**Background**

We run unattended drinks points in shopping centres and stations, and we pay for every repair ourselves. We need a self-service robotic milk tea kiosk. It makes a drink to order, seals and shakes it, and hands it out without staff. Watching the drink being made is part of what we sell.

**Goals**

- Serve 500 ml cups with a 90 mm rim, closed with film. At least 180 cups between refills.
- At least ten liquids and two toppings, including tapioca pearls up to 10 mm.
- A clear view of the work from the front, at least 0.8 m².
- Hand the drink out between 450 and 900 mm above the floor.
- Refilling needs keys but no tools. A robot taken out for repair must go back with its stations within 1 mm at the cup.

**Constraints**

- 120 kiosks a year, at a build cost of at most 25,000 dollars each.
- At most 2.0 m wide, 1.65 m deep and 2.55 m high over everything fixed to it, doors shut, hoses and cord not counted.
- At most 800 kg dry. It rolls into place on a level floor, then stands firm.
- One 230 V, 16 A outlet; at most 3500 W.
- The site gives cold water at G 3/4, up to 10 bar, and a drain for a 19 mm hose. A water inlet that sticks open must not flood the shop.
- Milk is stored at 5 °C or below, and must not stand in warm pipes between drinks.
- Customers must not be able to reach moving machinery. Anything that closes on a hand may press with 150 N at most, and must open again.
- Indoor use in a public walkway: no sharp outside corners. The inside is splashed with syrup and washed daily.

# The design

## What the drink asks of the machine

A full cup weighs about 0.55 kg. With gripper, plate and jaws the hand carries about 1.2 kg. The cup must visit droppers, toppings, spouts, ice, sealer and hatch, stay level while open, and be shaken once sealed.

## Moving the cup between stations

| Choice | Alternative | Why it loses | Chosen |
|---|---|---|---|
| Cup handling | Three-axis gantry | Stations span 1047 x 984 mm, so long rails hang over open drinks, and it cannot roll the cup to shake it | Six-axis arm |
| Toppings | Peristaltic pump | A 6.4 mm tube cannot pass a 10 mm pearl | Piston filler, 35 mm inlet, 22 mm outlet |
| Hand-out | Hatch above the 800 mm counter | A 230 mm opening would end at 1030 mm | Lift, 250 mm down |
| Cabin | Bolted aluminium profile | More joints to seal and align, dearer bar | Welded steel tube |

The arm stands at 1125 mm from the left and 740 from the front. Its farthest station is the hatch, 651 mm away. There the wrist is 445 mm out and up to 275 mm above the shoulder: √(445² + 275²) = 523 mm, of 563 available.

Its foot stands in a well between three counters. The well's tray falls 1 in 95 to a waste canister, and no screw or cable pierces its floor.

## Torque, axis by axis

I use estimated link masses (upper arm 5 kg, elbow 2.3, forearm 2.4, wrist 0.9, hand 0.7) with the arm stretched level.

| Axis | Needs, N m | Rated, N m |
|---|---|---|
| J1 | 13, to reach 120°/s in 0.3 s with 1.9 kg m² | 35 |
| J2 | 42 | 58 |
| J3 | 14 | 40 |
| J4 | 2.3, wrist bent sideways | 7.8 |
| J5 | 2.3 | 7.8 |
| J6 | 0.3 | 4.5 |

J2 decides the drive. A 0.66 N m motor directly on the 100:1 reducer gives (0.66 - 0.49 drag) x 100 x 0.75 = 13 N m, which fails. A 2:1 belt gives (1.32 - 0.49) x 75 = 62 N m before belt loss, so I rate it at 58. The belt also lays the motor beside the reducer. Its brake holds 0.45 x 2 x 100 = 90 N m.

J2, J3 and J5 are forks: a crossed-roller reducer in one cheek, a ball bearing on a trunnion from the other. The upper arm's neck, about 57 x 60 mm with 5 mm walls, sees under 10 MPa at J2's 110 N m peak.

J2 and J3 share one motor cartridge, but for its pulley, and J1 and J3 one reducer, so the operator stocks fewer spares.

## Pearls, milk and a stuck water valve

Each of three pistons gives about 45 ml, to be calibrated. When the air is dumped, a raised plunger stays up by its O-ring: squeezed by a sixth, it should grip with some 10 N, to be tested, against the 3 N that plunger and rod weigh. Hand clamps release hopper, bend and valve body for washing.

Twelve peristaltic pumps feed twelve spouts. Milk passes a rinse valve inside the chiller. Ten minutes after the last milk drink, hot water flushes the line into a drip tray.

The water valve limits flow to 5 l/min. If it sticks open, water leaves by a 20 mm standpipe in the tank: 83 cm³/s ÷ 3.14 cm² = 26 cm/s, a velocity head under 4 mm where 23 mm is free. A gully takes it to the site's drain.

## Keeping hands and arm apart

The shutter rises to close. While it is open, a relay takes the torque off the arm. A sensing edge stops the shutter and the controller reopens it; its motor can push 100 N at most. Five door switches and two stop buttons drop the drives and dump the air.

## Making 120 a year

| Pieces | Material | Process and what it asks |
|---|---|---|
| Frame | S235 tube, 40 x 40 x 2 | Sawn, welded; square cuts |
| Skins, doors | DC01, 1.5 mm | Laser, fold or roll; R120 corners, powder coated |
| Counters, tray, pickup box | Stainless 304 | Laser, fold, weld; open folds |
| Five arm links | A356 | Sand cast, milled; 5 mm walls, 1.5° draft, 2 mm stock |
| Arm base, cans, collars | 6061-T6 | Turned, drilled; round shapes |
| Six arm covers | ABS | Injection moulded; each design fits both cheeks, so three tools serve six covers |
| Dropper cams | PA12 | Nylon powder printing; ramp, ledge and gear in one piece |
| Ring gears | Acetal | Turned, hobbed |
| Filler bodies | Stainless 304 | Turned, bore ground for O-rings |
| Corner panes | Acrylic | Laser, draped hot over a form |
| Display frame | Acrylic, 8 mm | Laser, front edges routed round; R20 corners |

The cost aim rules out press tools for the skins and die-casting tools for the links: 120 sets a year would not repay them. Chiller, ice maker, sealer, compressor, pumps, reducers, motors and switchgear are bought units, which the operator can replace singly; only an arm motor is changed with its can, since its stator is glued in.

## Hoses and the arm's harness

Tea tanks and dosing pumps stand left of a partition, the electrics to its right. Twelve lines, ten cables and two air hoses, rise through an 18 mm liner in hollow J1. Those that go further pass J2, J3 and J5 through hollow trunnions, and J4 through its own liner. The gripper's hoses leave the forearm in a slack loop. A hard stop about a degree past each end of J1's 340° keeps the harness from winding up.

## Building and repairing it

The cabin is welded and coated as one, then glazed. Plant, counters, pre-built ledge and well tray go in from above, followed by the arm, the stations, the ceiling and the roof. The display comes after them: two 5 mm hangers on the front's top rail carry it, and its screws are reached from above the roof. Tanks slide out of a rear door; another rear door reaches the cups.

The arm lifts off after its J1 stop, four M8 screws, its plugs and two air hoses. One dowel sits in a round hole and one in a slot, each with 0.03 mm play. From one end of that play to the other, the cup moves 0.03 + 0.06 / 138 x 766 = 0.36 mm.

## Brief against design

| Target | Verdict |
|---|---|
| 500 ml cup, 90 mm rim, film | Met: the jaws hold 83 mm under the rim, the droppers pass 91.5 mm, and the sealer is made for 90 mm cups |
| 180 cups | Met for cups: 3 x 70 = 210; a hopper holds about 120 portions of 45 ml, so pearls must fill two of the three, and the other topping ends after 120. Milk comes to 20 / 180 = 0.11 l a drink; the buyer's recipes must show if that is enough, and the film roll's length is still to be fixed |
| Ten liquids, two toppings | Met: 12 and 2; pearl flow to be tested |
| Shaking | J4 and J6 can roll the sealed cup; mixing to be tested |
| View 0.8 m² | Met: the window is 1018 x 927 mm = 0.94 m²; the urn hides 0.05 of it and the sealer 0.08, which leaves 0.81 m². Behind the glass the display would hide another 0.73 x 0.45 = 0.33 m², so it hangs outside beside the sign, in a frame with rounded corners. The urn's middle is 200 mm from the left; 50 mm further in, it would use up what is to spare |
| Hand-out 450 to 900 mm | Met: opening from 526 to 756 mm |
| Refilling without tools | Met: keyed doors, lift-out tanks; reach to the syrup bins, and over the ice maker to the hoppers, to be tested |
| Arm back within 1 mm | Foot gives 0.36 mm; whole arm to be tested |
| 120 a year | Not shown: the processes suit it, but the hours of welding, coating and assembly per kiosk have to be worked out |
| 25,000 dollars | Not costed; served by sheet work, sand castings, shared drives and bought units; the parts list must be priced before release |
| Size | Met: 1.80 x 1.49 x 2.43 m, of 2.0 x 1.65 x 2.55 |
| 800 kg dry | 710 kg estimated; to be weighed |
| Rolls, then stands firm | Met on a level floor, as the brief asks: 710 / 4 = 178 kg a castor, of 250; the heaviest corner is to be weighed. Over a dip two can carry 355 kg each, so any dip on its way must be bridged with boards. Four levelling feet, good for 800 kg each, then carry it |
| 230 V, 16 A, 3500 W | Not yet shown: nameplates add up to 3260 W, and the two supplies lose about 170 W more if they reach 90 %, 3430 W in all. That is 14.9 A before the motors' power factor and starting currents, which must be added up from the data sheets, with the supplies' real losses. For this the hot tank takes only 500 W; with 1500 W the nameplates would make 4260 W. Its 16 l need 16 x 4.19 x 70 / 0.5 = 9400 s, or 2.6 hours, from 15 to 85 °C, so hot water in a rush is to be tested |
| Water and drain | Met: G 3/4 valve rated 10 bar, 19 mm hose tail |
| No flood | To be tested; by the sum, the standpipe has room. The gully's 17 mm tail and the hose's fall need a sum too: the hose leaves at floor level, so the height of the site's drain must be asked |
| Milk at 5 °C, no standing milk | Chiller rated 2 to 4 °C, to be tested; standing milk missed: it can stay in the line for ten minutes before the rinse. The rinse must follow each milk drink at once and push the line's last 60 ml of milk into the cup, or 180 drinks would lose 11 l of the tank's 20. Its water, 180 x 2 x 60 ml = 22 l, would overfill the 16 l waste canister, so the drip tray must empty into the site's drain without backing up into the overflow; how both can share one 19 mm hose has to be worked out |
| No reach to moving machinery | The arm is interlocked, the lift is not: the hatch relay must also cut the lift's driver while the hatch is open. Then to be proven in the safety test |
| 150 N, reopens | Motor limit 100 N; impact to be tested |
| No sharp outside corners | Met at the cabin's upright corners, R120, and at the display's frame, R20. Touch screen, scanner, isolator handle and the skins' lower edge are still to be checked, and rounded where sharp |
| Splashes, daily wash | Stainless counters, sealed joints; to be tested |

Trade-offs I accept:

- The controller must keep J3 out of the last six degrees at each end when the forearm is rolled, and keep the folded hand off the shoulder.
- Some plugs on the kiosk board are alike, so leads are checked before first power. Those of the sensing edge and the two safety relays each have a key of their own and fit no other socket, since a swap in a repair could leave the arm live at an open hatch.
- The shutter's magnet hangs on two M3 threads in 2 mm aluminium, tightened to 0.3 N m at most.
- Many screws grip thin sheet, and the cable duct relies on adhesive.
- Milk parts still need a daily wash by hand.

The model below still has the old rinse, and a bare 16 mm hole where the display's 230 V cord passes the ceiling's front flange. That hole must become 20 mm and take a grommet, like the one in the front header, or the steel's edge could chafe the cord. Both hold up its release, as does the lift's missing interlock.

design.py (build123d, millimetres) builds the pieces and their assembly, and ends with product, the parts list, where each made piece names the folder of its shop programs. Its other words: bodies: what moves as one, the first standing still; joins: how the copies of a body hold; joints: a tree, each at 0 in the pose drawn; stops: copies that meet at the end of a range; couples: gears, screws, belts and cables; followers: pushed along until they touch; cables: drawn only; order: each copy with the way it comes from, and how far; show: about six seconds of the product at work; slings: cloth or cord fast to two bodies; yearly: how many are made in a year; spec: the ratings, loads, sizes and flows of such a product; drives: what moves each axis; tools: tool points with their payload. Part 1 of 7:

FILE: design.py
"""Robotic milk tea kiosk: a glazed steel cabin in which a six-axis arm fills, seals and serves cups."""

import math
from collections import defaultdict, namedtuple
from contextlib import contextmanager
from types import SimpleNamespace as Sizes

from build123d import *


# ---------------------------------------------------------------- Cabin
# The datum is the floor under the front left corner, where the two walls would meet.
WIDTH, DEPTH, CORNER = 1760, 1400, 120
SKIRT, ROOF, SILL, HEAD = 30, 2030, 809, 1736
SKIN = 1.5
TUBE, TUBE_WALL, JOIST, JOIST_WALL = 40, 2, 25, 1.5  # square tubes of the welded frame, and under wide sheets
FRAME_MID, FRAME_IN = SKIN + TUBE / 2, SKIN + TUBE
FRONT_POSTS = (170, 1256, 1620)
SIDE_POST_X, SIDE_POST_Y, STILE_Y = 25, 112, 1149
BASE_RAIL, SILL_RAIL, HEAD_RAIL, TOP_RAIL = 130, 778, 1768, ROOF - FRAME_MID  # centre heights
FRAME_FOOT, FRAME_TOP = BASE_RAIL - TUBE / 2, ROOF - SKIN
BEARERS, DOOR_BEARER, COUNTER_RAIL, PARTITION = (220, 560, 880, 1070, 1180, 1560), 1690, 375, 1220
RIB, CASTOR_PLATE, CASTOR_PLATE_T, CASTOR_AT, FOOT_AT, FOOT_HIGH = 4, 300, 8, 170, 80, 135
CASTOR_HEIGHT, CASTOR_WHEEL, CASTOR_HOLES = FRAME_FOOT - CASTOR_PLATE_T, 75, 66
INSET = 47  # floor, counters and ceiling keep this far inside the skin
FLOOR_T, FLOOR, CEILING = 2, BASE_RAIL + TUBE / 2 + 2, 1880
CEILING_JOISTS, ROOF_JOIST = ((150, 555, 750), (910, 1290, 1560)), 460
TRAY_JOISTS, TRAY_JOIST_WIDE, TRAY_SOLE, STAND_IN = (600, 750, 990, 1300, 1500, 1686), 50, (530, 1710), 6  # the stand under the well's tray
MULLION, WINDOW_RIGHT, LIP_ANGLE = (150, 204), 1222, 14
SIDE_WINDOW = (200, 1007, 620, 1700)  # in the entry door: from y, to y, sill, head
GLASS, ACRYLIC = 6, 5
BED, SQUEEZE, PANE_LAP, EDGE_ROOM, BEAD = 2, 0.3, 8, 4, (16.5, 11)  # rubber lies between glass and steel
CORNER_LAP, CORNER_FRAME_T, CORNER_PLAY = 12, 2, 1.5  # behind the acrylic panes, and their room to grow at each end
STRIPS, STRIP_T, STRIP_SCREWS, STRIP_PITCH = {"Wide": (SIDE_WINDOW[1], 1072), "Narrow": (175, SIDE_WINDOW[0])}, 2, 10, 103  # they clamp the entry door's pane
STRIP_ROWS, PACKER, PACKER_END = {"Wide": ((1025, 755), (1059, 704)), "Narrow": ((182, 704),)}, (12, GLASS + BED), 18  # each row's lowest screw
BANDS, BAND_WIDE, BAND_THICK = (95, 1783), 20, 6
SIGN_X, SIGN_Z, SIGN_D, SIGN_DEEP, SIGN_FACE = 365, 2043, 490, 45, 3
SIGN_TRIM, TRIM_T, TRIM_SCREWS = (8, 22), 1.5, (-85, -20, 55, 125, 200, 265)  # the dark band round the face: lip and depth
SIGN_WALL, TRIM_PLAY, FACE_ROOM, FACE_PLAY, FACE_TAPE = 3, 0.5, 1.5, 0.5, 2  # the face's room to grow at its edge, its play under the lip, and the foam that centres it
SIGN_RIM, FACE_D, SIGN_SEAT = SIGN_D - 2 * (TRIM_T + TRIM_PLAY), SIGN_D - 2 * (TRIM_T + FACE_ROOM), SIGN_DEEP - TRIM_T - FACE_PLAY - SIGN_FACE
HATCH_X, HATCH_Z, HATCH, HATCH_R = 925, 641, (180, 230), 12
BEZEL, BEZEL_R, BEZEL_T, BEZEL_EDGE = (270, 320), 40, 15, 6
GLOW, GLOW_R, GLOW_WIDE, GLOW_DEEP = (212, 262), 24, 8, 5  # groove of the green strip
SCREEN_X, SCREEN_Z, SCREEN, SCREEN_VIEW, SCREEN_BACK, SCREEN_T = 1458, 1299, (300, 530), (268, 476), (268, 480), 8
SCANNER_X, SCANNER_Z, SCANNER, SCANNER_OUT = 1596, 947, (80, 116), 80
FAN, FAN_T, FAN_HOLES, GUARD_T = 120, 38, 105, 10
# Doors: opening's width and height; lock and fans from the hinged edge and the foot of the opening.
DOOR_GAP, DOOR_DEEP, PIVOT, LOCK_IN, LOCK_CAM, DOOR_SWING = 3, 20, (14, 7), 45, 23.8, 110
KEEPER_POST = 520  # it hangs from the rail over the door, so that a pull on the lock goes into the frame
LOCK_D, LOCK_FLATS = 19, 16  # the double-D of a standard cam lock
SWITCH, SWITCH_GAP, SWITCH_HOLES, SWITCH_SEAT = (36, 12, 14), 4, 24, 5  # a coded switch or its magnet; the faces of 36 x 12 look at each other
SWITCH_POST, POST_BACK, SWITCH_TAB = (40, 30, 20), 2, (44, 2, 28)  # their stainless mounts, which keep them 10 or more from all magnetic steel
STAY_AT, STAY_DOWN, STAY_EYE, STAY_LUGS, LUG_T = 410, 15.5, 12, {"Short": 62, "Long": 100}, 5  # a cord ends each door's swing
UPPER_DOOR = Sizes(name="Upper door", wide=934, high=827, hinge=1183, foot=858, lock=414, fans=((338, 547), (338, 277)))
LOWER_DOOR = Sizes(name="Lower door", wide=862, high=573, hinge=995, foot=160, lock=282, fans=((185, 412), (185, 146)))
REAR_DOOR = Sizes(name="Rear door", wide=600, high=573, hinge=180, foot=1112, lock=286, fans=())  # the way to the cups
TANK_DOOR = Sizes(name="Tank door", wide=940, high=573, hinge=565, foot=160, lock=286, fans=())  # each tank slides straight out of it
ENTRY_DOOR = Sizes(name="Entry door", wide=960, high=1573, hinge=168, foot=160, lock=840, fans=())  # the way to arm, canisters and compressor
SERVICE_AT, SERVICE, SERVICE_LAP = (340, 450), (410, 570), 30  # the panel over the electrics

# ---------------------------------------------------------------- Inside
DECK_T = 1.5
DECK = SILL_RAIL + TUBE / 2 + DECK_T
WELL_LEFT, WELL_FRONT, WELL_REAR, WELL = 400, 220, 1000, 385  # the arm stands in a well between three counters
FALL, TRAY_HIGH, TRAY_LEG, STAND_FEET = 0.6, 34, 200, (40, 15)  # the tray passes the arm at the well's height, and falls 1 in 95 to its drain at the right
PEDESTAL, PEDESTAL_WALL, PEDESTAL_TOP, PEDESTAL_TOP_T = 150, 4, 200, 12
URN_AT, URN_D, URN_HIGH = (200, 250), 290, 340
DISPLAY_AT, DISPLAY, VESA, HANGER_T = (1010, -50, 2190), (730, 45, 450), 200, 5  # outside, beside the sign
LAMP_AT, LAMP = (950, 790), (760, 400, 24)
SEALER_AT, SEALER, SEALER_SEAT, SEALER_STROKE = (565, 358, 600), (240, 250, 450), 202, 130
SEALER_FLOOR, SEAT_TOP, SEALER_LIFT, SEALER_RAMP, RAMP_CREST, LIFTER_RODS, LIFTER_BUSH = 40, 200, 23, 50, 115, 49, 45  # its cup lifter
ICE_AT, ICE, ICE_CHUTE = (200, 850), (290, 560, 690), (605, 650)
CHILLER_AT, CHILLER = (212, 560), (270, 720, 540)
TANK, TANK_X, TANK_Y = (200, 270, 380), (530, 760, 990), 1212  # 20 l
BIN, BIN_X, BIN_Y = (100, 110, 250), (640, 750, 860, 970, 1080), 1285
PUMPS, PUMP_X, PUMP_PITCH, PUMP_Z = 12, 480, 62, 650
SPOUT_X, SPOUT_PITCH, SPOUT_Y, SPOUT_D, SPOUT_R, SPOUT_RISE, SPOUT_BAR, SPOUT_TIE = 900, 16, 1060, 8, 45, 250, 8, 235  # their tips hang over the well
CANISTER, CANISTER_NECK, WATER_AT, WASTE_AT, COMPRESSOR_AT = (430, 260, 155), 150, (1495, 836), (1495, 571), (1500, 344)  # behind the entry door
HOT_TANK_AT, WATER_PUMP_AT, WATER_VALVE_AT, MILK_SHELF, NECK_HIGH, URN_TAP = (200, 1130), (285, 1305), (1125, 1300), 50, 18, (175, 40)
BUTTONS_AT = (1635, 690)
MILK_PORT, RINSE_PORT, RINSE_LEAD, PROBE_PORT = (CHILLER[0] / 2 - 25, -220, MILK_SHELF + TANK[2] + 55), (0, 24), (34, 12), (120, 24)  # in the cold room's back wall, the others from the first
DRIP_TRAY, DRIP_EARS, HOSE_TAIL = (220, 70, 45), 244, (17, 20, 20)  # under the spouts; a tail's bore, outside and length
OVERFLOW_AT, STANDPIPE, GULLY = (-95, 64), (20, 23, 130), (26, 12)  # in the fresh water tank: bore, outside, height; the socket under it
INNER_STOP, OUTER_STOP, RESET, ISOLATOR = (1670, 165), (1198, 1200), (1244, 1200), (1218, 690)  # on the ledge inside the entry door, and on the wall beside it
CUP_RIM, CUP_TOP, CUP_FOOT, CUP_HIGH = 90, 83, 58, 135  # 500 ml, the standard 90 mm rim
CUP_RAISED, CUP_ARC = SEALER_LIFT - 1, 4000  # the lifter sinks 1 further than the cup
LIFTER_TOP = SEAT_TOP + CUP_RAISED + 2 - CUP_HIGH
# Lift and shutter each have a mast, of one design
PORT_Y, PORT_D, BOX_WIDE, BOX_BACK, BOX_FLOOR, SHUTTER_Y, GUIDE_SLOT = 120, 106, 190, 200, 510, 14, 7
MAST = Sizes(foot=470, high=328, t=3, x=(-35, 45), rail=-15, screw=(22, -30), carrier=(272, 302), front=-44, stroke=250, lead=8)
LIFT_MAST, SHUTTER_MAST, PINCH_AT, HATCH_SWITCH, EDGE_HIGH, BOX_DRAIN = (1074, 105), (770, 91), (45, 744), 707, 15, (985, 170)
SHUTTER_LUG, MAGNET_LIFT = 66, 3
# Topping hoppers and their piston fillers, heights from the tip of the duckbill
VALVE_X, VALVE_Y, NOZZLE, VALVE_BORE, VALVE_INLET, VALVE_STROKE = 655, (780, 940, 1100), 990, 40, 100, 80
BARREL, BARREL_D, INLET_SEAT, PLUNGER, NOSE_D, NOSE_LONG, NOZZLE_BORE = (43, 207), 58, 21.8, (38, 130), 36, 7, 22
DUCKBILL = Sizes(d=30, wall=1.6, long=20, flange=39, t=3, squeeze=0.5)
NOZZLE_NUT = Sizes(thread=42, pitch=1.5, relief=3, d=49, lip=2.5, top=34)  # M42 x 1.5
NOZZLE_FACE, NOZZLE_NECK, NUT_RECESS = DUCKBILL.long + DUCKBILL.t - DUCKBILL.squeeze, NOZZLE_NUT.thread - 2.4, NOZZLE_NUT.thread + 0.4
SMALL_CLAMP, LARGE_CLAMP = Sizes(name="Small", tube=38, flange=50.5, long=28.6), Sizes(name="Large", tube=51, flange=64, long=12.7)  # hygienic clamp joints, ISO 2852
FERRULE_WALL, FERRULE_RIM, FERRULE_GAP, BEND_R, BEND_LEG, CYLINDER = 1.5, 2.85, 1.6, 57, 70, (40, VALVE_STROKE + 38)
HOPPER_D, HOPPER_T, CONE_HIGH, HOPPER_HIGH, HOPPER_SEAT = 150, 1, 72, 280, 107
HOPPER_BACK, CONE_FOOT = (start + SMALL_CLAMP.long + FERRULE_GAP + BEND_LEG for start in (INLET_SEAT, VALVE_INLET))
RACK, RACK_LEG, RACK_PROPS = NOZZLE + BARREL[1] + 2 * LARGE_CLAMP.long + FERRULE_GAP, 362, (860, 1020)
SEALS, SEAL_DEEP, SEAL_WIDE = {"Plunger seal": (PLUNGER[1] - 9, VALVE_BORE), "Nozzle seal": (PLUNGER[0] + 3, NOSE_D)}, 1.65, 2.65  # O-rings of 2: height, and bore
# Cup droppers
DROPPER_X, DROPPER_Y, SHELF, SHELF_SPAN, SHELF_DEEP = (1240, 1426, 1612), 1104, 1065, (1140, 1710), (1004, 1214)
DROP_SENSORS, CUPS, CUP_PITCH = (1180, 845), 70, 8
MODULE, RING_TEETH, CAM_TEETH, BACKLASH = 1.5, 78, 18, 0.3
CAM_CIRCLE, CAM_R, CAM_TOP, DROPPER_HIGH, JOURNAL, MAGAZINE_HIGH = MODULE * (RING_TEETH + CAM_TEETH) / 2, 29.5, 22, 35, 102, 450
RIM_T, KNIFE_ROOM, KNIFE_LEAD, KNIFE_TIP, RAMP = 2, 1, (8, 1.5), 1, 17  # the knife's flat runs that far under the second rim, and its bevelled tip enters in the middle of the gap
CAM_HUB, HUB_FOOT, HUB_BORE, HUB_FLAT, HUB_MOUTH = (14, 12), 21.5, 4.06, 1.53, 4.8  # a steel hexagon, across flats and long, with a D-hole for the gear motor's shaft
# Electrical plate
PLATE_X, PLATE_Z, PLATE_Y, PLATE_T = (1280, 1700), (190, 600), 1015, 5
DRIVE_BOARD, KIOSK_BOARD, BOARD_T, BOARD_EDGE, BOARD_LIFT = (62, 110), (230, 160), 1.6, 4.5, 8
DRIVE_SCREWS = [(a * (DRIVE_BOARD[0] / 2 - BOARD_EDGE), b * (DRIVE_BOARD[1] / 2 - BOARD_EDGE)) for a in (-1, 1) for b in (-1, 1)]
KIOSK_SCREWS = [(a * x, y) for a in (-1, 1) for x in (44, KIOSK_BOARD[0] / 2 - BOARD_EDGE) for y in (-33, 58)]
DRIVE_PLUGS = {"power": (-12, -46), "bus": (9, -47), "motor": (0, 45)}
KIOSK_ROWS = {-72: [f"pump {k}" for k in range(1, PUMPS + 1)] + ["dropper 1", "dropper 2", "dropper 3", "power"],
              -46: [f"tube {k}" for k in range(1, PUMPS + 1)] + ["fresh", "waste", "chiller", None],
              -20: ["lift limits", "shutter limits", "edge", "pinch", None, None, None, "water pump", "water valve", "hatch", "rinse valve", None],
              72: ["lift", "shutter", "lights", "fans", "sensor 1", "sensor 2", "sensor 3", "sensor 4", "screen", "keypad", "bus", "safety", "appliances", "air"]}
KIOSK_PLUGS = {name: (round(200 * (k / (len(row) - 1) - 0.5), 1), y) for y, row in KIOSK_ROWS.items() for k, name in enumerate(row) if name}
DIN_LONG, SUPPLY_X, SUPPLY_HOLES, PLINTH = 410, 1470, 300, (1105, 1335)
# Cable ways
CHASE_X, CHASE_Y, ARM_CHASE, FRONT_CHASE, LEFT_CHASE, HOSE_LEVEL = 1252, 1040, 215, 290, 400, 572
WATER_LEVEL, WATER_CHASE, FEED_CHASE, ICE_RISER, URN_RISER = FLOOR + CANISTER[2] + 27, 1190, (950, 330), (330, 1210), (URN_AT[0], 480)
PUMP_CHASE, DROPPER_CHASE, AIR_CHASE, BOX_CHASE = 520, 620, (1320, 720), 450
RISER, DUCT, LEFT_RISER, DROPPER_RISER, AIR_RISER = (1620, 78), (46, 60), (72, 1215), (1175, 1270), (560, 1215)
SEALER_CORD, SEALER_LEAD, SEALER_INLET, GLAND_HOLE = (790, 640), (750, 660), 280, 20.4  # through the ledge's apron, high over the tray
PORTS = {"Large": 40, "Small": 20}  # grommets, by their hole

# ---------------------------------------------------------------- Arm
ARM_X, ARM_Y, ARM_Z = 1125, 740, 390
SHOULDER_HIGH, UPPER_ARM, ELBOW_OUT, ELBOW_UP, FOREARM, WRIST, TOOL = 280, 280, 80, 40, 200, 86, 120
HEADING, LEAN, DROOP = 175, 3, 8
STOCK, DRAFT, WALL, PILOT, BLEND = 2, 1.5, 5, 0.6, 2
BASE_D, BASE_WALL, BASE_FOOT_D, BASE_FOOT_T, BASE_BOLTS, J1_SEAT = 112, 8, 160, 12, 138, 78
DOWEL_FIT, DOWEL_PLAY = 6.03, 1  # one dowel places the base; the other, in a slot that is this much longer than wide, only clocks it
ELBOW_R, ELBOW_TUBE, ELBOW_BACK, WRIST_R, WRIST_TUBE, HUB_R = 50, 76, 52, 33, 62, 48
CAN_FLANGE, FLANGE_T, JAW_STROKE = 5, 14, 12
TOOL_PCD, TOOL_PILOT, TOOL_SPIGOT = 50, 31.5, 4  # ISO 9409-1-50-4-M6
J1_RANGE, J1_STOP = (-210, 130), Sizes(t=8, out=18, foot=38, peg=90, screws=(45, 66))  # the stop's heights are over the base's foot
# Strain wave units
GEAR_25 = Sizes(od=115, ft=9, pcd=102, n=12, m=4, body=90, deep=27.5, out=21, long=55.5, bore=29, shaft=35, out_d=76, out_pcd=57, out_n=12, out_m=4, in_d=42, in_pcd=35.5, in_m=3)
GEAR_20 = Sizes(od=95, ft=8, pcd=84, n=12, m=3, body=74, deep=25.5, out=19, long=51.5, bore=21, shaft=26, out_d=62, out_pcd=46, out_n=8, out_m=4, in_d=34, in_pcd=27.5, in_m=3)
GEAR_14 = Sizes(od=74, ft=7, pcd=64, n=8, m=3, body=54, deep=26, out=19, long=52.5, bore=14, shaft=18, out_d=45, out_pcd=34, out_n=8, out_m=3, in_d=27, in_pcd=20.5, in_m=3)
GEAR_14_SHORT = Sizes(**vars(GEAR_14) | dict(ft=6, deep=7, out=15, long=29))
GEAR_11_SHORT = Sizes(od=62, ft=5, pcd=53, n=6, m=3, body=42, deep=7, out=14, long=28, bore=5, shaft=9, out_d=34, out_pcd=24, out_n=4, out_m=4, in_d=17, in_pcd=11.5, in_m=2.5)
# Frameless motors
MOTOR_60 = Sizes(od=60, stack=16, ends=4.5, gap_d=43, gap=0.6, bore=33, rim=1.8, slots=18)
MOTOR_50 = Sizes(od=50, stack=22, ends=4, gap_d=35, gap=0.6, bore=26, rim=1.6, slots=18)
MOTOR_50_SHORT = Sizes(**vars(MOTOR_50) | dict(stack=8))
MOTOR_40 = Sizes(od=40, stack=8, ends=3.6, gap_d=25.5, gap=0.4, bore=17, rim=1.5, slots=12)
# Roll joints: the rotor sits on the reducer's input
J1 = Sizes(name="J1", gear=GEAR_20, motor=MOTOR_60, ratio=100, hub=36, collar=BASE_D, spigot=96, skirt=22, radial=(6, 5, 20))
J4 = Sizes(name="J4", gear=GEAR_14, motor=MOTOR_50_SHORT, ratio=80, hub=31, collar=ELBOW_TUBE, spigot=64, skirt=11.5, radial=(4, 4, 14))
J6 = Sizes(name="J6", gear=GEAR_11_SHORT, motor=MOTOR_40, ratio=80, hub=26)
COLLAR_T, SPIGOT, LINER_GAP, LINER_WALL = 6, 14, 0.5, 0.9
# Braked motor cartridges, measured from the flange's seat; bearings are bore, outside, width
LARGE = Sizes(name="Large", motor=MOTOR_50, od=62, flange=78, pcd=70, nose=24, back=-20, shield=8, shield_pcd=56, front=(10, 26, 8), rear=(8, 22, 7), tail=6, brake=(40, 25, 34, 3), tip=49)
SMALL = Sizes(name="Small", motor=MOTOR_40, od=52, flange=68, pcd=60, nose=7, back=-21, shield=7, shield_pcd=46, front=(6, 19, 6), rear=(5, 16, 5), tail=5, brake=(30, 20, 24, 2.5), tip=23)
ENCODER_T, SOCKET, PULLEY_HUB, FLAT, END_FLOAT, TAKE_UP = 10, 5, 7, 0.5, 0.3, 2
MOTOR_PLUG, PLUGS_APART = (8, 10, 14), 8.6
# Pitch joints: a fork with the reducer and belt in one cheek, a trunnion and the harness in the other
J2 = Sizes(name="J2", gear=GEAR_25, drive=LARGE, out=32, rim=58, cheek=(64, 46), toward=-90, pitch=5, teeth=(40, 20), centres=111.4, belt=9, support=(60, 78, 10), screws=(52, 85), cover="Shoulder cover", edge=12)
J3 = Sizes(name="J3", gear=GEAR_20, drive=LARGE, out=38, rim=63, cheek=(54, 50), toward=-113, pitch=5, teeth=(40, 24), centres=157, belt=9, support=(50, 65, 7), screws=(58, 122), cover="Upper arm cover", edge=12)
J5 = Sizes(name="J5", gear=GEAR_14_SHORT, drive=SMALL, out=32, rim=52, cheek=(43, 43), toward=180, pitch=3, teeth=(40, 32), centres=115.4, belt=6, support=(35, 47, 7), screws=(30, 92), cover="Forearm cover", edge=8)
FORK_GAP, COVER_WALL, COVER_LUG, GASKET, GASKET_FITTED = 3, 2.5, 3.2, 1, 0.8

for gear in (GEAR_25, GEAR_20, GEAR_14, GEAR_14_SHORT, GEAR_11_SHORT):
    gear.end = gear.out + 1 - gear.long  # the input's end face
for roll in (J1, J4, J6):
    roll.stack = roll.gear.end - 5 - roll.motor.stack  # where the stator seats
    roll.can_end = roll.stack - roll.motor.ends - 5.5
    roll.can_d, roll.leads = roll.gear.body + 4, roll.motor.od / 2 - 5
for drive in (LARGE, SMALL):
    drive.bearing = drive.nose - 2 - drive.front[2]
    drive.stack = drive.bearing - 1.5 - drive.motor.ends - drive.motor.stack
    drive.brake_at, drive.rear_at = drive.back - drive.shield, drive.back + 2 - drive.rear[2]
    drive.encoder_at, drive.leads = drive.brake_at - drive.brake[1], drive.motor.od / 2 - 2.5
for fork in (J2, J3, J5):
    fork.inner, fork.seat = fork.out + FORK_GAP, fork.out + fork.gear.out - fork.gear.ft
    fork.belt_at = fork.out + fork.gear.long
    fork.top = fork.belt_at + 9 + COVER_WALL
    fork.motor_at = (fork.centres * math.cos(math.radians(fork.toward)), fork.centres * math.sin(math.radians(fork.toward)))

# ---------------------------------------------------------------- Fasteners
PITCH = {2.5: 0.45, 3: 0.5, 4: 0.7, 5: 0.8, 6: 1, 8: 1.25, 12: 1.75}
CLEAR = {2.5: 2.9, 2.9: 3.4, 3: 3.4, 4: 4.5, 4.2: 4.5, 5: 5.5, 6: 6.6, 8: 9, 12: 13.5}
CAP_HEAD = {2.5: (4.5, 2), 3: (5.5, 2.5), 4: (7, 3), 5: (8.5, 4), 6: (10, 5), 8: (13, 6)}  # head, key
NUT = {3: (5.5, 2.4), 4: (7, 3.2), 5: (8, 4.7), 6: (10, 5.2), 12: (19, 10)}  # across flats, height; M12 is a weld nut
TAPPING = {2.9: (5.5, 2.4, 2.3), 4.2: (8, 3.5, 3.3)}  # head, its height, pilot hole


# ================================================================ Layout
# Each piece is put in its place in the order of assembly. A screw brings its holes into the pieces that it passes.
Bore = namedtuple("Bore", "at way d deep kind")  # kind: clear, sink, cone, pilot, ream, tap, blind (tapped), seat
PLACES, HOLES, BODIES, SPOT, BODY_OF = defaultdict(list), defaultdict(list), defaultdict(list, cabin=[]), {}, {}
JOINS, JOINTS, STOPS, SLINGS, COUPLES, DRIVES, CABLES, STEPS = [], [], [], [], [], [], [], [[]]
UP, DOWN, LEFT, RIGHT, FRONT, BACK = (0, 0, 1), (0, 0, -1), (-1, 0, 0), (1, 0, 0), (0, -1, 0), (0, 1, 0)
FLIP = Rot(180, 0, 0)


def spot(frame, x=0, y=0, z=0):
    return [round(v, 4) for v in (frame * Pos(x, y, z)).position]


def way(frame, along=UP):
    return [round(v, 6) for v in (frame * Pos(*along)).position - frame.position]


def polar(r, angle):
    return r * math.cos(math.radians(angle)), r * math.sin(math.radians(angle))


def circle_of(frame, pcd, count, z=0, start=0):
    return [frame * Pos(*polar(pcd / 2, start + 360 * k / count), z) for k in range(count)]


def square_of(frame, wide, high, z=0):
    return [frame * Pos(a * wide / 2, b * high / 2, z) for a in (-1, 1) for b in (-1, 1)]


def facing(at, out):
    """A place whose z points out of a face."""
    return Plane(at, z_dir=out).location


def place(piece, at, body="cabin"):
    PLACES[piece].append(at)
    copy = f"{piece}-{len(PLACES[piece])}"
    SPOT[copy], BODY_OF[copy] = at, body
    BODIES[body].append(copy)
    return copy


def step(copies, come=UP, travel=60, **words):
    STEPS[-1].append({"put": list(copies), **(words if "path" in words or "in_place" in words else {"from": list(come), "travel": travel, **words})})
    return copies


def put(piece, at, come=UP, travel=60, body="cabin", **words):
    return step([place(piece, at, body)], come, travel, **words)[0]


def unit(parts, at, come=UP, travel=60, **words):
    """The parts of one bought unit, each with its body."""
    return step([place(piece, at, body) for piece, body in parts], come, travel, **words)


@contextmanager
def aside(name, come=UP, travel=60, **words):
    """What is built on the bench and then put in as one."""
    STEPS.append([])
    yield
    steps = STEPS.pop()
    STEPS[-1].append({"group": name, "steps": steps})
    step(["@" + name], come, travel, **words)


def join(how, copy, *others):
    JOINS.extend([copy, other, how] for other in others)


def bore(copy, at, d, deep, kind="clear"):
    """A hole into the copy, down the z of the place at."""
    own = SPOT[copy].inverse() * at
    hole = Bore(tuple(round(v, 3) + 0.0 for v in own.position), tuple(round(v, 5) + 0.0 for v in way(own, DOWN)), d, round(deep, 2), kind)
    known = HOLES[copy.rpartition("-")[0]]
    if not any(h.d == d and math.dist(h.way, hole.way) < 0.01 and math.dist(h.at, hole.at) < 0.01 for h in known):
        known.append(hole)


def screws(head, size, long, places, through, into=None, wall=None, sunk=0, deep=None, travel=None, then=None, clear=None):
    """Screws whose heads bear at the places. through: copies and their thickness. into: what is tapped (right through its wall, or blind); without it they take nuts."""
    body, grip = BODY_OF[through[0][0]], sum(t for _, t in through)
    name = f"Tapping screw {size}x{long}" if head == "Tapping" else f"{head} screw M{size}x{long}"
    for at in places:
        if sunk:
            bore(through[0][0], at * Pos(0, 0, sunk), CAP_HEAD[size][0] + 1, sunk, "sink")
        if head == "Countersunk":
            bore(through[0][0], at * Pos(0, 0, 0.5), 2.24 * size + 1, 1.12 * size + 0.5, "cone")
        below = 0
        for copy, t in through:
            if copy and "Washer" not in copy:
                bore(copy, at * Pos(0, 0, -below), clear or CLEAR[size], t)
            below += t
        if into and head == "Tapping":
            bore(into, at * Pos(0, 0, -grip), TAPPING[size][2], wall or long - grip + 1, "clear" if wall else "pilot")
        elif into:
            bore(into, at * Pos(0, 0, -grip), size, wall or deep or long - grip + 2 * PITCH[size], "tap" if wall else "blind")
    ways = defaultdict(list)
    for at in places:
        ways[tuple(way(at))].append(place(name, at, body))
    for out, copies in ways.items():
        step(copies, path=[[(long + 2) * v for v in out], *then]) if then else step(copies, out, travel or long + 2)
    if not into:
        step([place(f"Nut M{size}", at * Pos(0, 0, -grip) * FLIP, body) for at in places], way(places[0], DOWN), long - grip + 2)


def spacers(size, long, places, body="cabin", come=None):
    return step([place(f"Spacer M{size}x{long}", at, body) for at in places], come or way(places[0]), 20)


def port(size, copy, at, t=DECK_T):
    """A hole for cables, with its grommet."""
    bore(copy, at, PORTS[size], t)
    put(size + " grommet", at * Pos(0, 0, -t / 2), way(at), 20)


def earth(at, on, t):
    """A ring terminal, bolted to bare metal under a spring washer."""
    lug = put("Earth lug", at, way(at), 20)
    put("Spring washer M5", at * Pos(0, 0, 1), way(at), 20)
    screws("Cap", 5, 12, [at * Pos(0, 0, 2.2)], [(lug, 2.2), (on, t)])


def joint(name, kind, on, frame, along=UP, moves=None, **words):
    JOINTS.append({"name": name, "type": kind, "on": on, "moves": moves or name, "at": spot(frame), "axis": way(frame, along), **words})


def stop(name, at, *between):
    STOPS.append({"joint": name, "at": at, "between": list(between)})


# ---------------------------------------------------------------- Frame
def post(piece, x, y, z=FRAME_FOOT):
    return put(piece, Pos(x, y, z), UP, 100)


def rail_x(piece, x, y, z, *ends):
    copy = put(piece, Pos(x + TUBE / 2, y, z) * Rot(0, 90, 0), FRONT if y < DEPTH / 2 else BACK)
    join("weld", copy, *ends)
    return copy


def rail_y(piece, x, y, z, *ends, come=None):
    copy = put(piece, Pos(x, y + TUBE / 2, z) * Rot(-90, 0, 0), come or (LEFT if x < WIDTH / 2 else RIGHT))
    join("weld", copy, *ends)
    return copy


REAR_MID, RIGHT_MID = DEPTH - FRAME_MID, WIDTH - FRAME_MID
CORNERS = [Pos(x, y, 0) * Rot(0, 0, 90 * k) for k, (x, y) in enumerate(((CORNER, CORNER), (WIDTH - CORNER, CORNER), (WIDTH - CORNER, DEPTH - CORNER), (CORNER, DEPTH - CORNER)))]
castor_plates = step([place("Castor plate", corner * Pos(0, 0, CASTOR_HEIGHT)) for corner in CORNERS])
side_posts = [post("Post", x, y) for x, y in ((SIDE_POST_X, SIDE_POST_Y), (WIDTH - SIDE_POST_X, SIDE_POST_Y), (WIDTH - SIDE_POST_X, DEPTH - SIDE_POST_Y), (SIDE_POST_X, DEPTH - SIDE_POST_Y))]
face_posts = [post("Window post", FRONT_POSTS[0], FRAME_MID)] + [post("Post", x, y) for x, y in ((FRONT_POSTS[2], FRAME_MID), (FRONT_POSTS[2], REAR_MID), (FRONT_POSTS[0], REAR_MID))]
for plate, side, face in zip(castor_plates, side_posts, face_posts):
    join("weld", plate, side, face)
    at = SPOT[plate] * Pos(FOOT_AT - CORNER, FOOT_AT - CORNER) * FLIP
    bore(plate, at, CLEAR[12], CASTOR_PLATE_T)
    join("weld", put("Weld nut M12", at, DOWN, 20), plate)
LEVELS = (BASE_RAIL, SILL_RAIL, HEAD_RAIL, TOP_RAIL)
front_rails = [rail_x(name, FRONT_POSTS[0], FRAME_MID, z, face_posts[0]) for name, z in zip(("Front rail", "Front sill rail", "Front head rail", "Front top rail"), LEVELS)]
column_rails = [rail_x(name, FRONT_POSTS[1], FRAME_MID, z, face_posts[1]) for name, z in zip(("Column rail",) * 3 + ("Column top rail",), LEVELS)]
column_post = put("Window post", Pos(FRONT_POSTS[1], FRAME_MID, FRAME_FOOT) * Rot(0, 0, 180), FRONT)
join("weld", column_post, *front_rails, *column_rails)
rear_rails = [rail_x(name, FRONT_POSTS[0], REAR_MID, z, *face_posts[2:]) for name, z in zip(("Rear rail", "Rear sill rail", "Rear rail", "Rear top rail"), LEVELS)]
join("weld", put("Partition post", Pos(PARTITION, REAR_MID, BASE_RAIL + TUBE / 2), BACK), *rear_rails[:2])
left_rails = [rail_y(name, FRAME_MID, SIDE_POST_Y, z, side_posts[0], side_posts[3]) for name, z in zip(("Side rail", "Left sill rail", "Side rail", "Side top rail"), LEVELS)]
right_rails = [rail_y(name, RIGHT_MID, SIDE_POST_Y, z, *side_posts[1:3]) for name, z in (("Side rail", BASE_RAIL), ("Side top rail", TOP_RAIL))]
stile = put("Stile", Pos(RIGHT_MID, STILE_Y, BASE_RAIL + TUBE / 2), RIGHT)
join("weld", stile, *right_rails)
door_head = rail_y("Door head", RIGHT_MID, SIDE_POST_Y, HEAD_RAIL, side_posts[1], stile)
bearers = [rail_y("Bearer", x, FRAME_MID, BASE_RAIL, (front_rails if x < FRONT_POSTS[1] else column_rails)[0], rear_rails[0], come=UP) for x in BEARERS]
rail_y("Side rail", DOOR_BEARER, SIDE_POST_Y, BASE_RAIL, *castor_plates[1:3], come=UP)
RIB_LEVELS = (BASE_RAIL + TUBE / 2 - RIB, SILL - RIB, HEAD, FRAME_TOP - RIB)
ribs = []
for k, corner in enumerate(CORNERS):
    centre = Pos(corner.position) * Rot(0, 0, 180 * (k in (1, 2)))
    ribs.append(step([place("Narrow rib" if k in (1, 2) else "Wide rib", centre * (Pos(0, 0, z + RIB) * FLIP if k % 2 else Pos(0, 0, z))) for z in RIB_LEVELS], way(corner, (-1, -1, 0))))
    for rib in ribs[k]:
        join("weld", rib, side_posts[k], face_posts[k])
corner_frames = [put(side + " corner frame", corner, way(corner, (-1, -1, 0))) for side, corner in zip(("Left", "Right"), CORNERS)]
for k, copy in enumerate(corner_frames):
    join("weld", copy, *ribs[k][1:3], side_posts[k], face_posts[k])
floors = [put(name, Pos(0, 0, FLOOR - FLOOR_T), UP, 2000) for name in ("Left floor", "Right floor")]
join("weld", floors[0], *bearers[:3])
join("weld", floors[1], *bearers[2:])
GULLY_AT = Pos(*WATER_AT, FLOOR - FLOOR_T) * Pos(*OVERFLOW_AT) * FLIP
bore(floors[1], GULLY_AT, GULLY[0], FLOOR_T)
join("weld", put("Floor gully", GULLY_AT, DOWN, 20), floors[1])
pedestal = put("Pedestal", Pos(ARM_X, ARM_Y, FLOOR - FLOOR_T))
pedestal_top = put("Pedestal plate", Pos(ARM_X, ARM_Y, ARM_Z - PEDESTAL_TOP_T))
join("weld", pedestal, *bearers[3:5], pedestal_top)
bore(pedestal, facing((ARM_X, ARM_Y + PEDESTAL / 2, ARM_CHASE), BACK), 32, PEDESTAL_WALL)

# ---------------------------------------------------------------- Skins: stitch welded from inside, butt seams dressed flush, then powder coated
# A wall's x runs to the right as seen from outside, and its y points into the cabin.
FRONT_WALL, LEFT_WALL = Pos(0, 0, 0), Pos(0, DEPTH, 0) * Rot(0, 0, -90)
REAR_WALL, RIGHT_WALL = Pos(WIDTH, DEPTH, 0) * Rot(0, 0, 180), Pos(WIDTH, 0, 0) * Rot(0, 0, 90)


def skin(piece, at, *onto, come=None):
    copy = put(piece, at, come or way(at, FRONT))
    join("weld", copy, *onto)
    return copy


lower_front = skin("Lower front", FRONT_WALL, front_rails[0], front_rails[1], column_post)
column = skin("Screen column", FRONT_WALL, column_post, face_posts[1])
skin("Mullion", FRONT_WALL, face_posts[0])
left_wall = skin("Left wall", LEFT_WALL, *left_rails[:2])
right_wall = skin("Right wall", RIGHT_WALL, right_rails[0], stile)
rear_walls = [skin(name, REAR_WALL, *rear_rails[:2]) for name in ("Rear right wall", "Rear left wall")]
front_header = skin("Front header", FRONT_WALL, *front_rails[2:])
skin("Rear header", REAR_WALL, *rear_rails[2:])
skin("Side header", LEFT_WALL, *left_rails[2:])
right_header = skin("Side header", RIGHT_WALL, door_head, right_rails[1])
for k, corner in enumerate(CORNERS):
    skin("Lower corner" if k < 2 else "Rear corner", corner * Pos(0, 0, SKIRT), *ribs[k][:2], come=way(corner, (-1, -1, 0)))
    skin("Header corner", corner * Pos(0, 0, HEAD), *ribs[k][2:], come=way(corner, (-1, -1, 0)))
skin("Corner lip", CORNERS[0] * Pos(0, 0, SILL), left_wall, come=LEFT)
skin("Corner lip", CORNERS[1] * Rot(0, 0, 90 - LIP_ANGLE) * Pos(0, 0, SILL), right_wall, come=RIGHT)

# ---------------------------------------------------------------- Doors, on concealed pivots; each closes on a keeper that its cam lock catches
def face_to_face(gap):
    """The places of a switch and its magnet, on either side of their gap."""
    return [gap * Rot(0, turn, 0) * Pos(0, 0, SWITCH_GAP / 2) for turn in (0, 180)]


def switch_holes(at, y=SWITCH_SEAT):
    return [at * facing((x, y, SWITCH[2] / 2), BACK) for x in (-SWITCH_HOLES / 2, SWITCH_HOLES / 2)]


def switch_post(at, on):
    """Gives the post and its wall."""
    long, deep, high = SWITCH_POST
    copy = put("Switch post", at * Pos(-long / 2, -deep / 2, POST_BACK + high / 2) * Rot(0, 90, 0), way(at, BACK), 40, BODY_OF[on])
    join("weld", copy, on)
    return copy, JOIST_WALL


def switch_tab(at, on):
    """Gives the tab and its thickness."""
    copy = put("Switch tab", at, way(at, BACK), 40)
    join("weld", copy, on)
    return copy, SWITCH_TAB[1]


def interlock(piece, at, mount, wall):
    """A switch or a magnet, on two stainless screws."""
    screws("Tapping", 2.9, 9.5, switch_holes(at), [(put(piece, at, way(at, BACK), 30, BODY_OF[mount]), SWITCH_SEAT)], mount, wall)


DOORS = [("upper door", UPPER_DOOR, LEFT_WALL * Pos(DEPTH - UPPER_DOOR.hinge, 0, UPPER_DOOR.foot), left_wall, left_rails[2]),
         ("lower door", LOWER_DOOR, LEFT_WALL * Pos(DEPTH - LOWER_DOOR.hinge, 0, LOWER_DOOR.foot), left_wall, left_rails[1]),
         ("cup door", REAR_DOOR, REAR_WALL * Pos(REAR_DOOR.hinge, 0, REAR_DOOR.foot), rear_walls[0], rear_rails[2]),
         ("tank door", TANK_DOOR, REAR_WALL * Pos(TANK_DOOR.hinge, 0, TANK_DOOR.foot), rear_walls[1], rear_rails[1]),
         ("entry door", ENTRY_DOOR, RIGHT_WALL * Pos(ENTRY_DOOR.hinge, 0, ENTRY_DOOR.foot), right_wall, door_head)]
leaves, stay_ends, interlocks = {}, {}, {}
for name, door, frame, wall, rail in DOORS:
    pivot = frame * Pos(DOOR_GAP + PIVOT[0], PIVOT[1], 0)
    stay = frame * Pos(DOOR_GAP + PIVOT[0] + STAY_AT, 0, door.high - STAY_DOWN)
    with aside(name, path=[way(frame, (0, DOOR_DEEP, 0)), [0, 0, 2.5], way(frame, (0, 100, 0))]):
        leaves[name] = put(door.name, frame, body=name)
        eye = put("Stay eye", stay, way(frame, BACK), 30, name)
        join("weld", eye, leaves[name])
        for at, onto in ((pivot * Pos(0, 0, DOOR_GAP), wall), (pivot * Pos(0, 0, door.high - DOOR_GAP) * Rot(0, 180, 0), right_header if door is ENTRY_DOOR else wall)):
            pin, socket = unit([("Pivot hinge pin", "cabin"), ("Pivot hinge socket", name)], at, way(frame, BACK), 30)
            join("weld", socket, leaves[name])
            join("weld", pin, rear_walls[0] if door is TANK_DOOR else onto)
    jamb = side_posts[0] if door is LOWER_DOOR else stile
    if door not in (LOWER_DOOR, ENTRY_DOOR):
        jamb = put("Keeper post", frame * Pos(door.wide + 1 + TUBE / 2, FRAME_MID, SPOT[rail].position.Z - TUBE / 2 - KEEPER_POST - door.foot), way(frame, BACK), 100)
        join("weld", jamb, wall, rail)
    keeper = put("Keeper", frame * Pos(door.wide + 1, DOOR_DEEP, door.lock), way(frame, BACK), 60)
    join("weld", keeper, jamb)
    lug = put(("Short" if SPOT[rail].position.Z - stay.position.Z < STAY_LUGS["Short"] else "Long") + " stay lug", stay, way(frame, BACK), 30)
    join("weld", lug, rail)
    stay_ends[name] = stay, eye, lug
    # Switch and magnet stand behind the door's flange, with only air between them.
    if door is ENTRY_DOOR:
        gap = frame * Pos(door.wide + 1 - SWITCH_TAB[2] - SWITCH_GAP / 2, SKIN + SWITCH_POST[1], door.lock - 300) * Rot(0, 90, 0)
    else:
        gap = frame * Pos(door.wide - 100, SKIN + SWITCH_POST[1], door.high - DOOR_GAP + SWITCH_GAP / 2)
    switch_at, magnet_at = face_to_face(gap)
    fixed = switch_tab(switch_at, stile) if door is ENTRY_DOOR else switch_post(switch_at, wall)
    interlocks[name] = ("Door switch", switch_at, *fixed), ("Door magnet", magnet_at, *switch_post(magnet_at, leaves[name]))
    joint(name, "hinge", "cabin", pivot, DOWN, range=[0, DOOR_SWING], after={name + " lock": 90}, holds_by="hand")
    stop(name, 0, leaves[name], keeper)
packers = {(y, z): put("Strip packer", RIGHT_WALL * Pos(y, SKIN, z), LEFT, 100, "entry door") for rows in STRIP_ROWS.values() for y, z in rows}
join("weld", leaves["entry door"], *packers.values())
counter_rail = rail_y("Counter rail", COUNTER_RAIL, FRAME_MID, SILL_RAIL, front_rails[1], rear_rails[1], come=UP)
plinths = step([place("Plinth", Pos(SUPPLY_X + side * SUPPLY_HOLES / 2, PLINTH[0], FLOOR + JOIST / 2) * Rot(-90, 0, 0)) for side in (-1, 1)])  # they keep the supplies off a wet floor
join("weld", floors[1], *plinths)
for name, door, frame, wall, _ in DOORS:
    at = frame * Pos(door.wide - LOCK_IN, 0, door.lock) * Rot(90, 0, 0)
    barrel, plug = unit([("Cam lock barrel", name), ("Cam lock plug", name + " lock")], at, way(at), 40)
    step([place("Cam lock nut", at, name)], way(at, DOWN), 25)
    tongue = put("Lock cam", at, way(at, DOWN), 10, name + " lock")
    screws("Cap", 4, 8, [at * Pos(0, 0, -LOCK_CAM - 2) * FLIP], [(tongue, 2)], plug)
    joint(name + " lock", "hinge", name, at, range=[0, 90], holds_by=[barrel, plug])
    for x, z in door.fans:
        at = frame * Pos(x, 0, z) * Rot(90, 0, 0)
        bore(leaves[name], at, FAN - 4, SKIN)
        fan, guard = put("Fan", at * Pos(0, 0, -SKIN), way(at, DOWN), 100, name), put("Fan guard", at, way(at), 20, name)
        screws("Cap", 4, 50, square_of(at, FAN_HOLES, FAN_HOLES, 3), [(guard, 3), (leaves[name], SKIN), (fan, FAN_T)])
    for half in interlocks[name]:
        interlock(*half)

# ---------------------------------------------------------------- Castors, feet, glazing
for corner, plate in zip(CORNERS, castor_plates):
    at = corner * Pos(CASTOR_AT - CORNER, CASTOR_AT - CORNER, CASTOR_HEIGHT)
    fork, _ = unit([("Castor fork", "cabin"), ("Castor wheel", "cabin")], at, DOWN, 20)
    screws("Cap", 6, 10, square_of(at * FLIP, CASTOR_HOLES, CASTOR_HOLES, 3), [(fork, 3)], plate, CASTOR_PLATE_T)
    put("Levelling foot", corner * Pos(FOOT_AT - CORNER, FOOT_AT - CORNER), DOWN, 60)  # a spanner turns it under the skirt: 10 up for rolling, 30 down

# The front pane stands on the sill rail in a rubber channel, between the skins and four screwed beads.
OPENING = (FRONT_POSTS[0] + TUBE / 2, FRONT_POSTS[1] - TUBE / 2), (SILL_RAIL + TUBE / 2, HEAD_RAIL - TUBE / 2)
with aside("front pane", BACK):
    put("Front pane", FRONT_WALL)
    put("Glazing channel", FRONT_WALL, in_place="wound")
(left, right), (sill, head) = OPENING
for on, out, points in ((face_posts[0], RIGHT, ((left, sill + 200), (left, head - 200))), (column_post, LEFT, ((right, sill + 200), (right, head - 200))), (front_rails[2], DOWN, ((left + 200, head), (right - 200, head)))):
    for x, z in points:  # blocks, picked to suit the gap, locate it
        join("glue", put("Glazing block", Plane((x, SKIN, z), x_dir=BACK, z_dir=out).location, BACK), on)
for piece, x, z, turn, on in (("Long bead", (left + right) / 2, sill, 0, front_rails[1]), ("Long bead", (left + right) / 2, head, 180, front_rails[2]),
                              ("Short bead", left, (sill + head) / 2, 90, face_posts[0]), ("Short bead", right, (sill + head) / 2, -90, column_post)):
    bead = put(piece, Pos(x, 0, z) * Rot(0, turn, 0), BACK)
    screws("Tapping", 4.2, 13, [SPOT[bead] * Pos(along, FRAME_MID, SKIN) for along in (-390, -130, 130, 390)], [(bead, SKIN)], on, TUBE_WALL)
# The entry door's pane is bonded all round, and clamped along both upright edges.
side_pane = put("Side pane", RIGHT_WALL, LEFT, body="entry door")
join("glue", side_pane, leaves["entry door"])
for (size, rows), edge in zip(STRIP_ROWS.items(), (SIDE_WINDOW[1], SIDE_WINDOW[0] - PANE_LAP)):
    join("glue", put("Pane rubber", RIGHT_WALL * Pos(edge, SKIN + GLASS, 0), LEFT, 20, "entry door"), side_pane)
    copy = put(size + " clamp strip", RIGHT_WALL, LEFT, body="entry door")
    for row in rows:
        screws("Button", 4, 8, [SPOT[packers[row]] * facing((0, PACKER[1] + STRIP_T, STRIP_PITCH * k), BACK) for k in range(STRIP_SCREWS)], [(copy, STRIP_T)], packers[row], PACKER[1], travel=60)
# A push on a corner pane goes into the steel frame behind it; the thick tape lets the acrylic grow.
for side, corner, on in zip(("Left", "Right"), CORNERS, corner_frames):
    tape, pane = (put(f"{side} corner {name}", corner, way(corner, (-1, -1, 0)), 120) for name in ("tape", "pane"))
    join("glue", tape, on, pane)

# ---------------------------------------------------------------- What the customer meets
HATCH_AT, SCREEN_AT, SCANNER_AT, SIGN_AT = (Pos(x, 0, z) * Rot(90, 0, 0) for x, z in ((HATCH_X, HATCH_Z), (SCREEN_X, SCREEN_Z), (SCANNER_X, SCANNER_Z), (SIGN_X, SIGN_Z)))

BEHIND = Pos(0, 0, -SKIN) * FLIP
with aside("hatch bezel", FRONT):
    bezel = put("Hatch bezel", HATCH_AT)
    join("glue", put("Hatch light", HATCH_AT, BACK, 20), bezel)
screws("Tapping", 2.9, 9.5, square_of(HATCH_AT * BEHIND, BEZEL[0] - 28, 190), [(lower_front, SKIN)], bezel)
bore(lower_front, HATCH_AT * Pos(-GLOW[0] / 2, -60, 0), 6, SKIN)
screen, _ = unit([("Touch screen", "cabin"), ("Touch screen glass", "cabin")], SCREEN_AT, FRONT, 80)
screws("Cap", 4, 6, square_of(SCREEN_AT * BEHIND, 200, SCREEN[1] - 24), [(column, SKIN)], screen)
scanner, _ = unit([("Scanner", "cabin"), ("Scanner window", "cabin")], SCANNER_AT, FRONT)
screws("Cap", 4, 10, [SCANNER_AT * BEHIND * Pos(-24, y, 0) for y in (-40, 40)], [(column, SKIN)], scanner)
bore(column, SCANNER_AT * Pos(-20, 0, 0), 12, SKIN)
port("Small", front_header, SIGN_AT * Pos(60, -110, 0), SKIN)
DISPLAY_FEED = facing((DISPLAY_AT[0], 0, DISPLAY_AT[2] - 215), FRONT)  # under the top rail, hidden by the display
port("Small", front_header, DISPLAY_FEED, SKIN)
with aside("sign box", FRONT):
    sign_back = put("Sign back", SIGN_AT)
    sign_rim = put("Sign rim", SIGN_AT, FRONT)
    join("weld", sign_rim, sign_back)
screws("Cap", 6, 12, [SIGN_AT * Pos(x, y, SKIN) for x, y in ((-150, -90), (150, -90), (0, -195))], [(sign_back, SKIN), (front_header, SKIN)])
bore(sign_back, SIGN_AT * Pos(60, -110, SKIN), 28, SKIN)
join("glue", put("Sign light", SIGN_AT * Pos(0, 0, SKIN), FRONT), sign_back)
# The face floats between the rim's mouth and the trim's lip, and grows into the foam round its edge.
sign_face = put("Sign face", SIGN_AT * Pos(0, 0, SIGN_SEAT), FRONT)
join("glue", put("Sign tape", SPOT[sign_face], FRONT), sign_face)
sign_trim = put("Sign trim", SIGN_AT, FRONT)
screws("Button", 4, 8, [SIGN_AT * Rot(0, 0, turn) * facing((SIGN_D / 2, 0, SIGN_DEEP - SIGN_TRIM[1] + 8), RIGHT) for turn in TRIM_SCREWS], [(sign_trim, TRIM_T), (None, TRIM_PLAY)], sign_rim, SIGN_WALL)

# ---------------------------------------------------------------- Plant under the counters
LOWERED = dict(come=UP, travel=2000)


def standing(piece, x, y, z, on):
    copy = put(piece, Pos(x, y, z), **LOWERED)
    join("rests", copy, on)
    return copy


def screwed_down(copy, wide, deep, on, wall):
    screws("Tapping", 4.2, 13, square_of(SPOT[copy], wide, deep, 3), [(copy, 3)], on, wall)


with aside("chiller", **LOWERED):
    chiller = put("Chiller", Pos(*CHILLER_AT, FLOOR))
    # The rinse valve sits in the cold room, so that no milk is left standing outside it.
    RINSE_AT = SPOT[chiller] * Plane(MILK_PORT, x_dir=BACK, z_dir=LEFT).location
    for point, d in (((0, 0), 12), (RINSE_PORT, 12), (RINSE_LEAD, 6.2), (PROBE_PORT, 6.2)):
        bore(chiller, RINSE_AT * Pos(*point), d, CHILLER[0] / 2 - MILK_PORT[0])
    screws("Button", 4, 10, [RINSE_AT * Pos(x, RINSE_LEAD[1], 3) for x in (-23, 56)], [(put("Rinse valve", RINSE_AT, LEFT, 260), 3)], chiller)  # into rivet nuts in its liner
    join("glue", put("Milk probe", RINSE_AT * Pos(*PROBE_PORT), LEFT, 280), chiller)
    join("rests", put("Tank", Pos(CHILLER_AT[0] - 15, CHILLER_AT[1] - 150, FLOOR + MILK_SHELF), LEFT, 260), chiller)
    join("magnet", put("Chiller door", SPOT[chiller], LEFT), chiller)
screwed_down(chiller, CHILLER[0] - 90, CHILLER[1] + 30, floors[0], FLOOR_T)
screwed_down(put("Hot tank", Pos(*HOT_TANK_AT, FLOOR), **LOWERED), 220, 220, floors[0], FLOOR_T)
screwed_down(put("Water pump", Pos(*WATER_PUMP_AT, FLOOR), **LOWERED), 70, 74, floors[0], FLOOR_T)
screwed_down(put("Water valve", Pos(*WATER_VALVE_AT, FLOOR), **LOWERED), 44, 64, floors[1], FLOOR_T)
bore(floors[1], Pos(*WATER_VALVE_AT, FLOOR), 28, FLOOR_T)
SUPPLIES = (("48 V supply", 1170, 127), ("24 V supply", 1290, 90))
for name, y, deep in SUPPLIES:
    copy = put(name, Pos(SUPPLY_X, y, FLOOR + JOIST), **LOWERED)
    for side, plinth in zip((-1, 1), plinths):
        screws("Tapping", 4.2, 13, [SPOT[copy] * Pos(side * SUPPLY_HOLES / 2, end * (deep - 30) / 2, 3) for end in (-1, 1)], [(copy, 3)], plinth, JOIST_WALL)
GLAND_AT = Pos(1270, 1300, FLOOR)
bore(floors[1], GLAND_AT, GLAND_HOLE, FLOOR_T)
put("Mains gland", GLAND_AT, UP, 30)
put("Gland nut", GLAND_AT * Pos(0, 0, -FLOOR_T), DOWN, 20)
FRAME_EARTH = Pos(BEARERS[5] - 45, 1075, FLOOR)
earth(FRAME_EARTH, floors[1], FLOOR_T)
BAND_FEED = (1400, 100)
port("Small", floors[1], Pos(*BAND_FEED, FLOOR), FLOOR_T)
for copy, z in zip((lower_front, front_header), BANDS):
    bore(copy, facing((BAND_FEED[0], 0, z + 7), FRONT), 5, SKIN)

# ---------------------------------------------------------------- Counters, with lift, shutter, pumps and electrics hung under them
ON_DECK = Pos(0, 0, DECK - DECK_T)


def into_rail(copy, rail, *points, then=None):
    screws("Tapping", 4.2, 13, [Pos(x, y, DECK) for x, y in points], [(copy, DECK_T)], rail, TUBE_WALL, then=then)


def mast(name, frame, speed, force):
    """A rail and a lead screw motor on a folded mast; gives the carrier."""
    middle, axis = sum(MAST.carrier) / 2, frame * Pos(*MAST.screw, 0)
    with aside(name + " mast", DOWN, 340):
        plate = put("Mast", frame, DOWN)
        rail, carriage = unit([("Guide rail", "cabin"), ("Guide carriage", name)], frame, way(frame, FRONT))
        screws("Cap", 3, 10, [frame * facing((MAST.rail, -5.5, z), FRONT) for z in (40, 120, 160, 240)], [(rail, 5.5)], plate, MAST.t, sunk=4.5)
        carrier = put("Carrier", frame, way(frame, FRONT), body=name)
        screws("Cap", 3, 25, square_of(frame * Pos(MAST.rail, -37.5, middle) * Rot(90, 0, 0), 25, 20), [(carrier, 21.5)], carriage, sunk=-37.5 - MAST.front)
        bore(carrier, axis * Pos(0, 0, MAST.carrier[1]), 10.5, MAST.carrier[1] - MAST.carrier[0])
        bore(plate, axis * Pos(0, 0, MAST.t), 23, MAST.t)
        motor, screw, nut = unit([("Lead screw motor", "cabin"), ("Lead screw", name + " screw"), ("Lead screw nut", name)], axis, DOWN, 310)
        screws("Cap", 3, 8, square_of(axis, 31, 31, MAST.t), [(plate, MAST.t)], motor)
        screws("Cap", 3, 10, circle_of(axis * Pos(0, 0, MAST.carrier[0] - 3.5) * FLIP, 16, 2), [(nut, 3.5)], carrier)
        for z in (MAST.carrier[0] - MAST.stroke + 3, MAST.carrier[1] - 3):  # they see the carrier 3 before each end; the axis is homed on the upper one
            sensor(frame * Pos(MAST.screw[0], 0, z) * Rot(90, 0, 0), plate, MAST.t, "Limit sensor")
    screws("Button", 5, 12, [frame * Pos(x, 22, MAST.high + DECK_T) for x in (-20, 30)], [(ledge, DECK_T), (plate, MAST.t)])
    joint(name, "slide", "cabin", frame * Pos(MAST.rail, -8, middle), DOWN, range=[0, MAST.stroke])
    joint(name + " screw", "hinge", "cabin", axis)
    for end in (0, MAST.stroke):
        stop(name, end, carriage, rail)
    COUPLES.append({"follows": name + " screw", "drive": name, "ratio": 360 / MAST.lead, "between": [screw, nut], "unit": True})
    DRIVES.append({"joint": name, "by": [motor, screw], "rated": force, "peak": 100, "speed": speed})
    return carrier


def sensor(at, on, wall, piece="Cup sensor"):
    copy = put(piece, at, way(at, UP if piece == "Cup sensor" else RIGHT), 40)
    screws("Tapping", 2.9, 9.5, [at * Pos(x, 0, -wall) * FLIP for x in (-12, 12)], [(on, wall)], copy)
    bore(on, at, 6, wall)  # for its lead
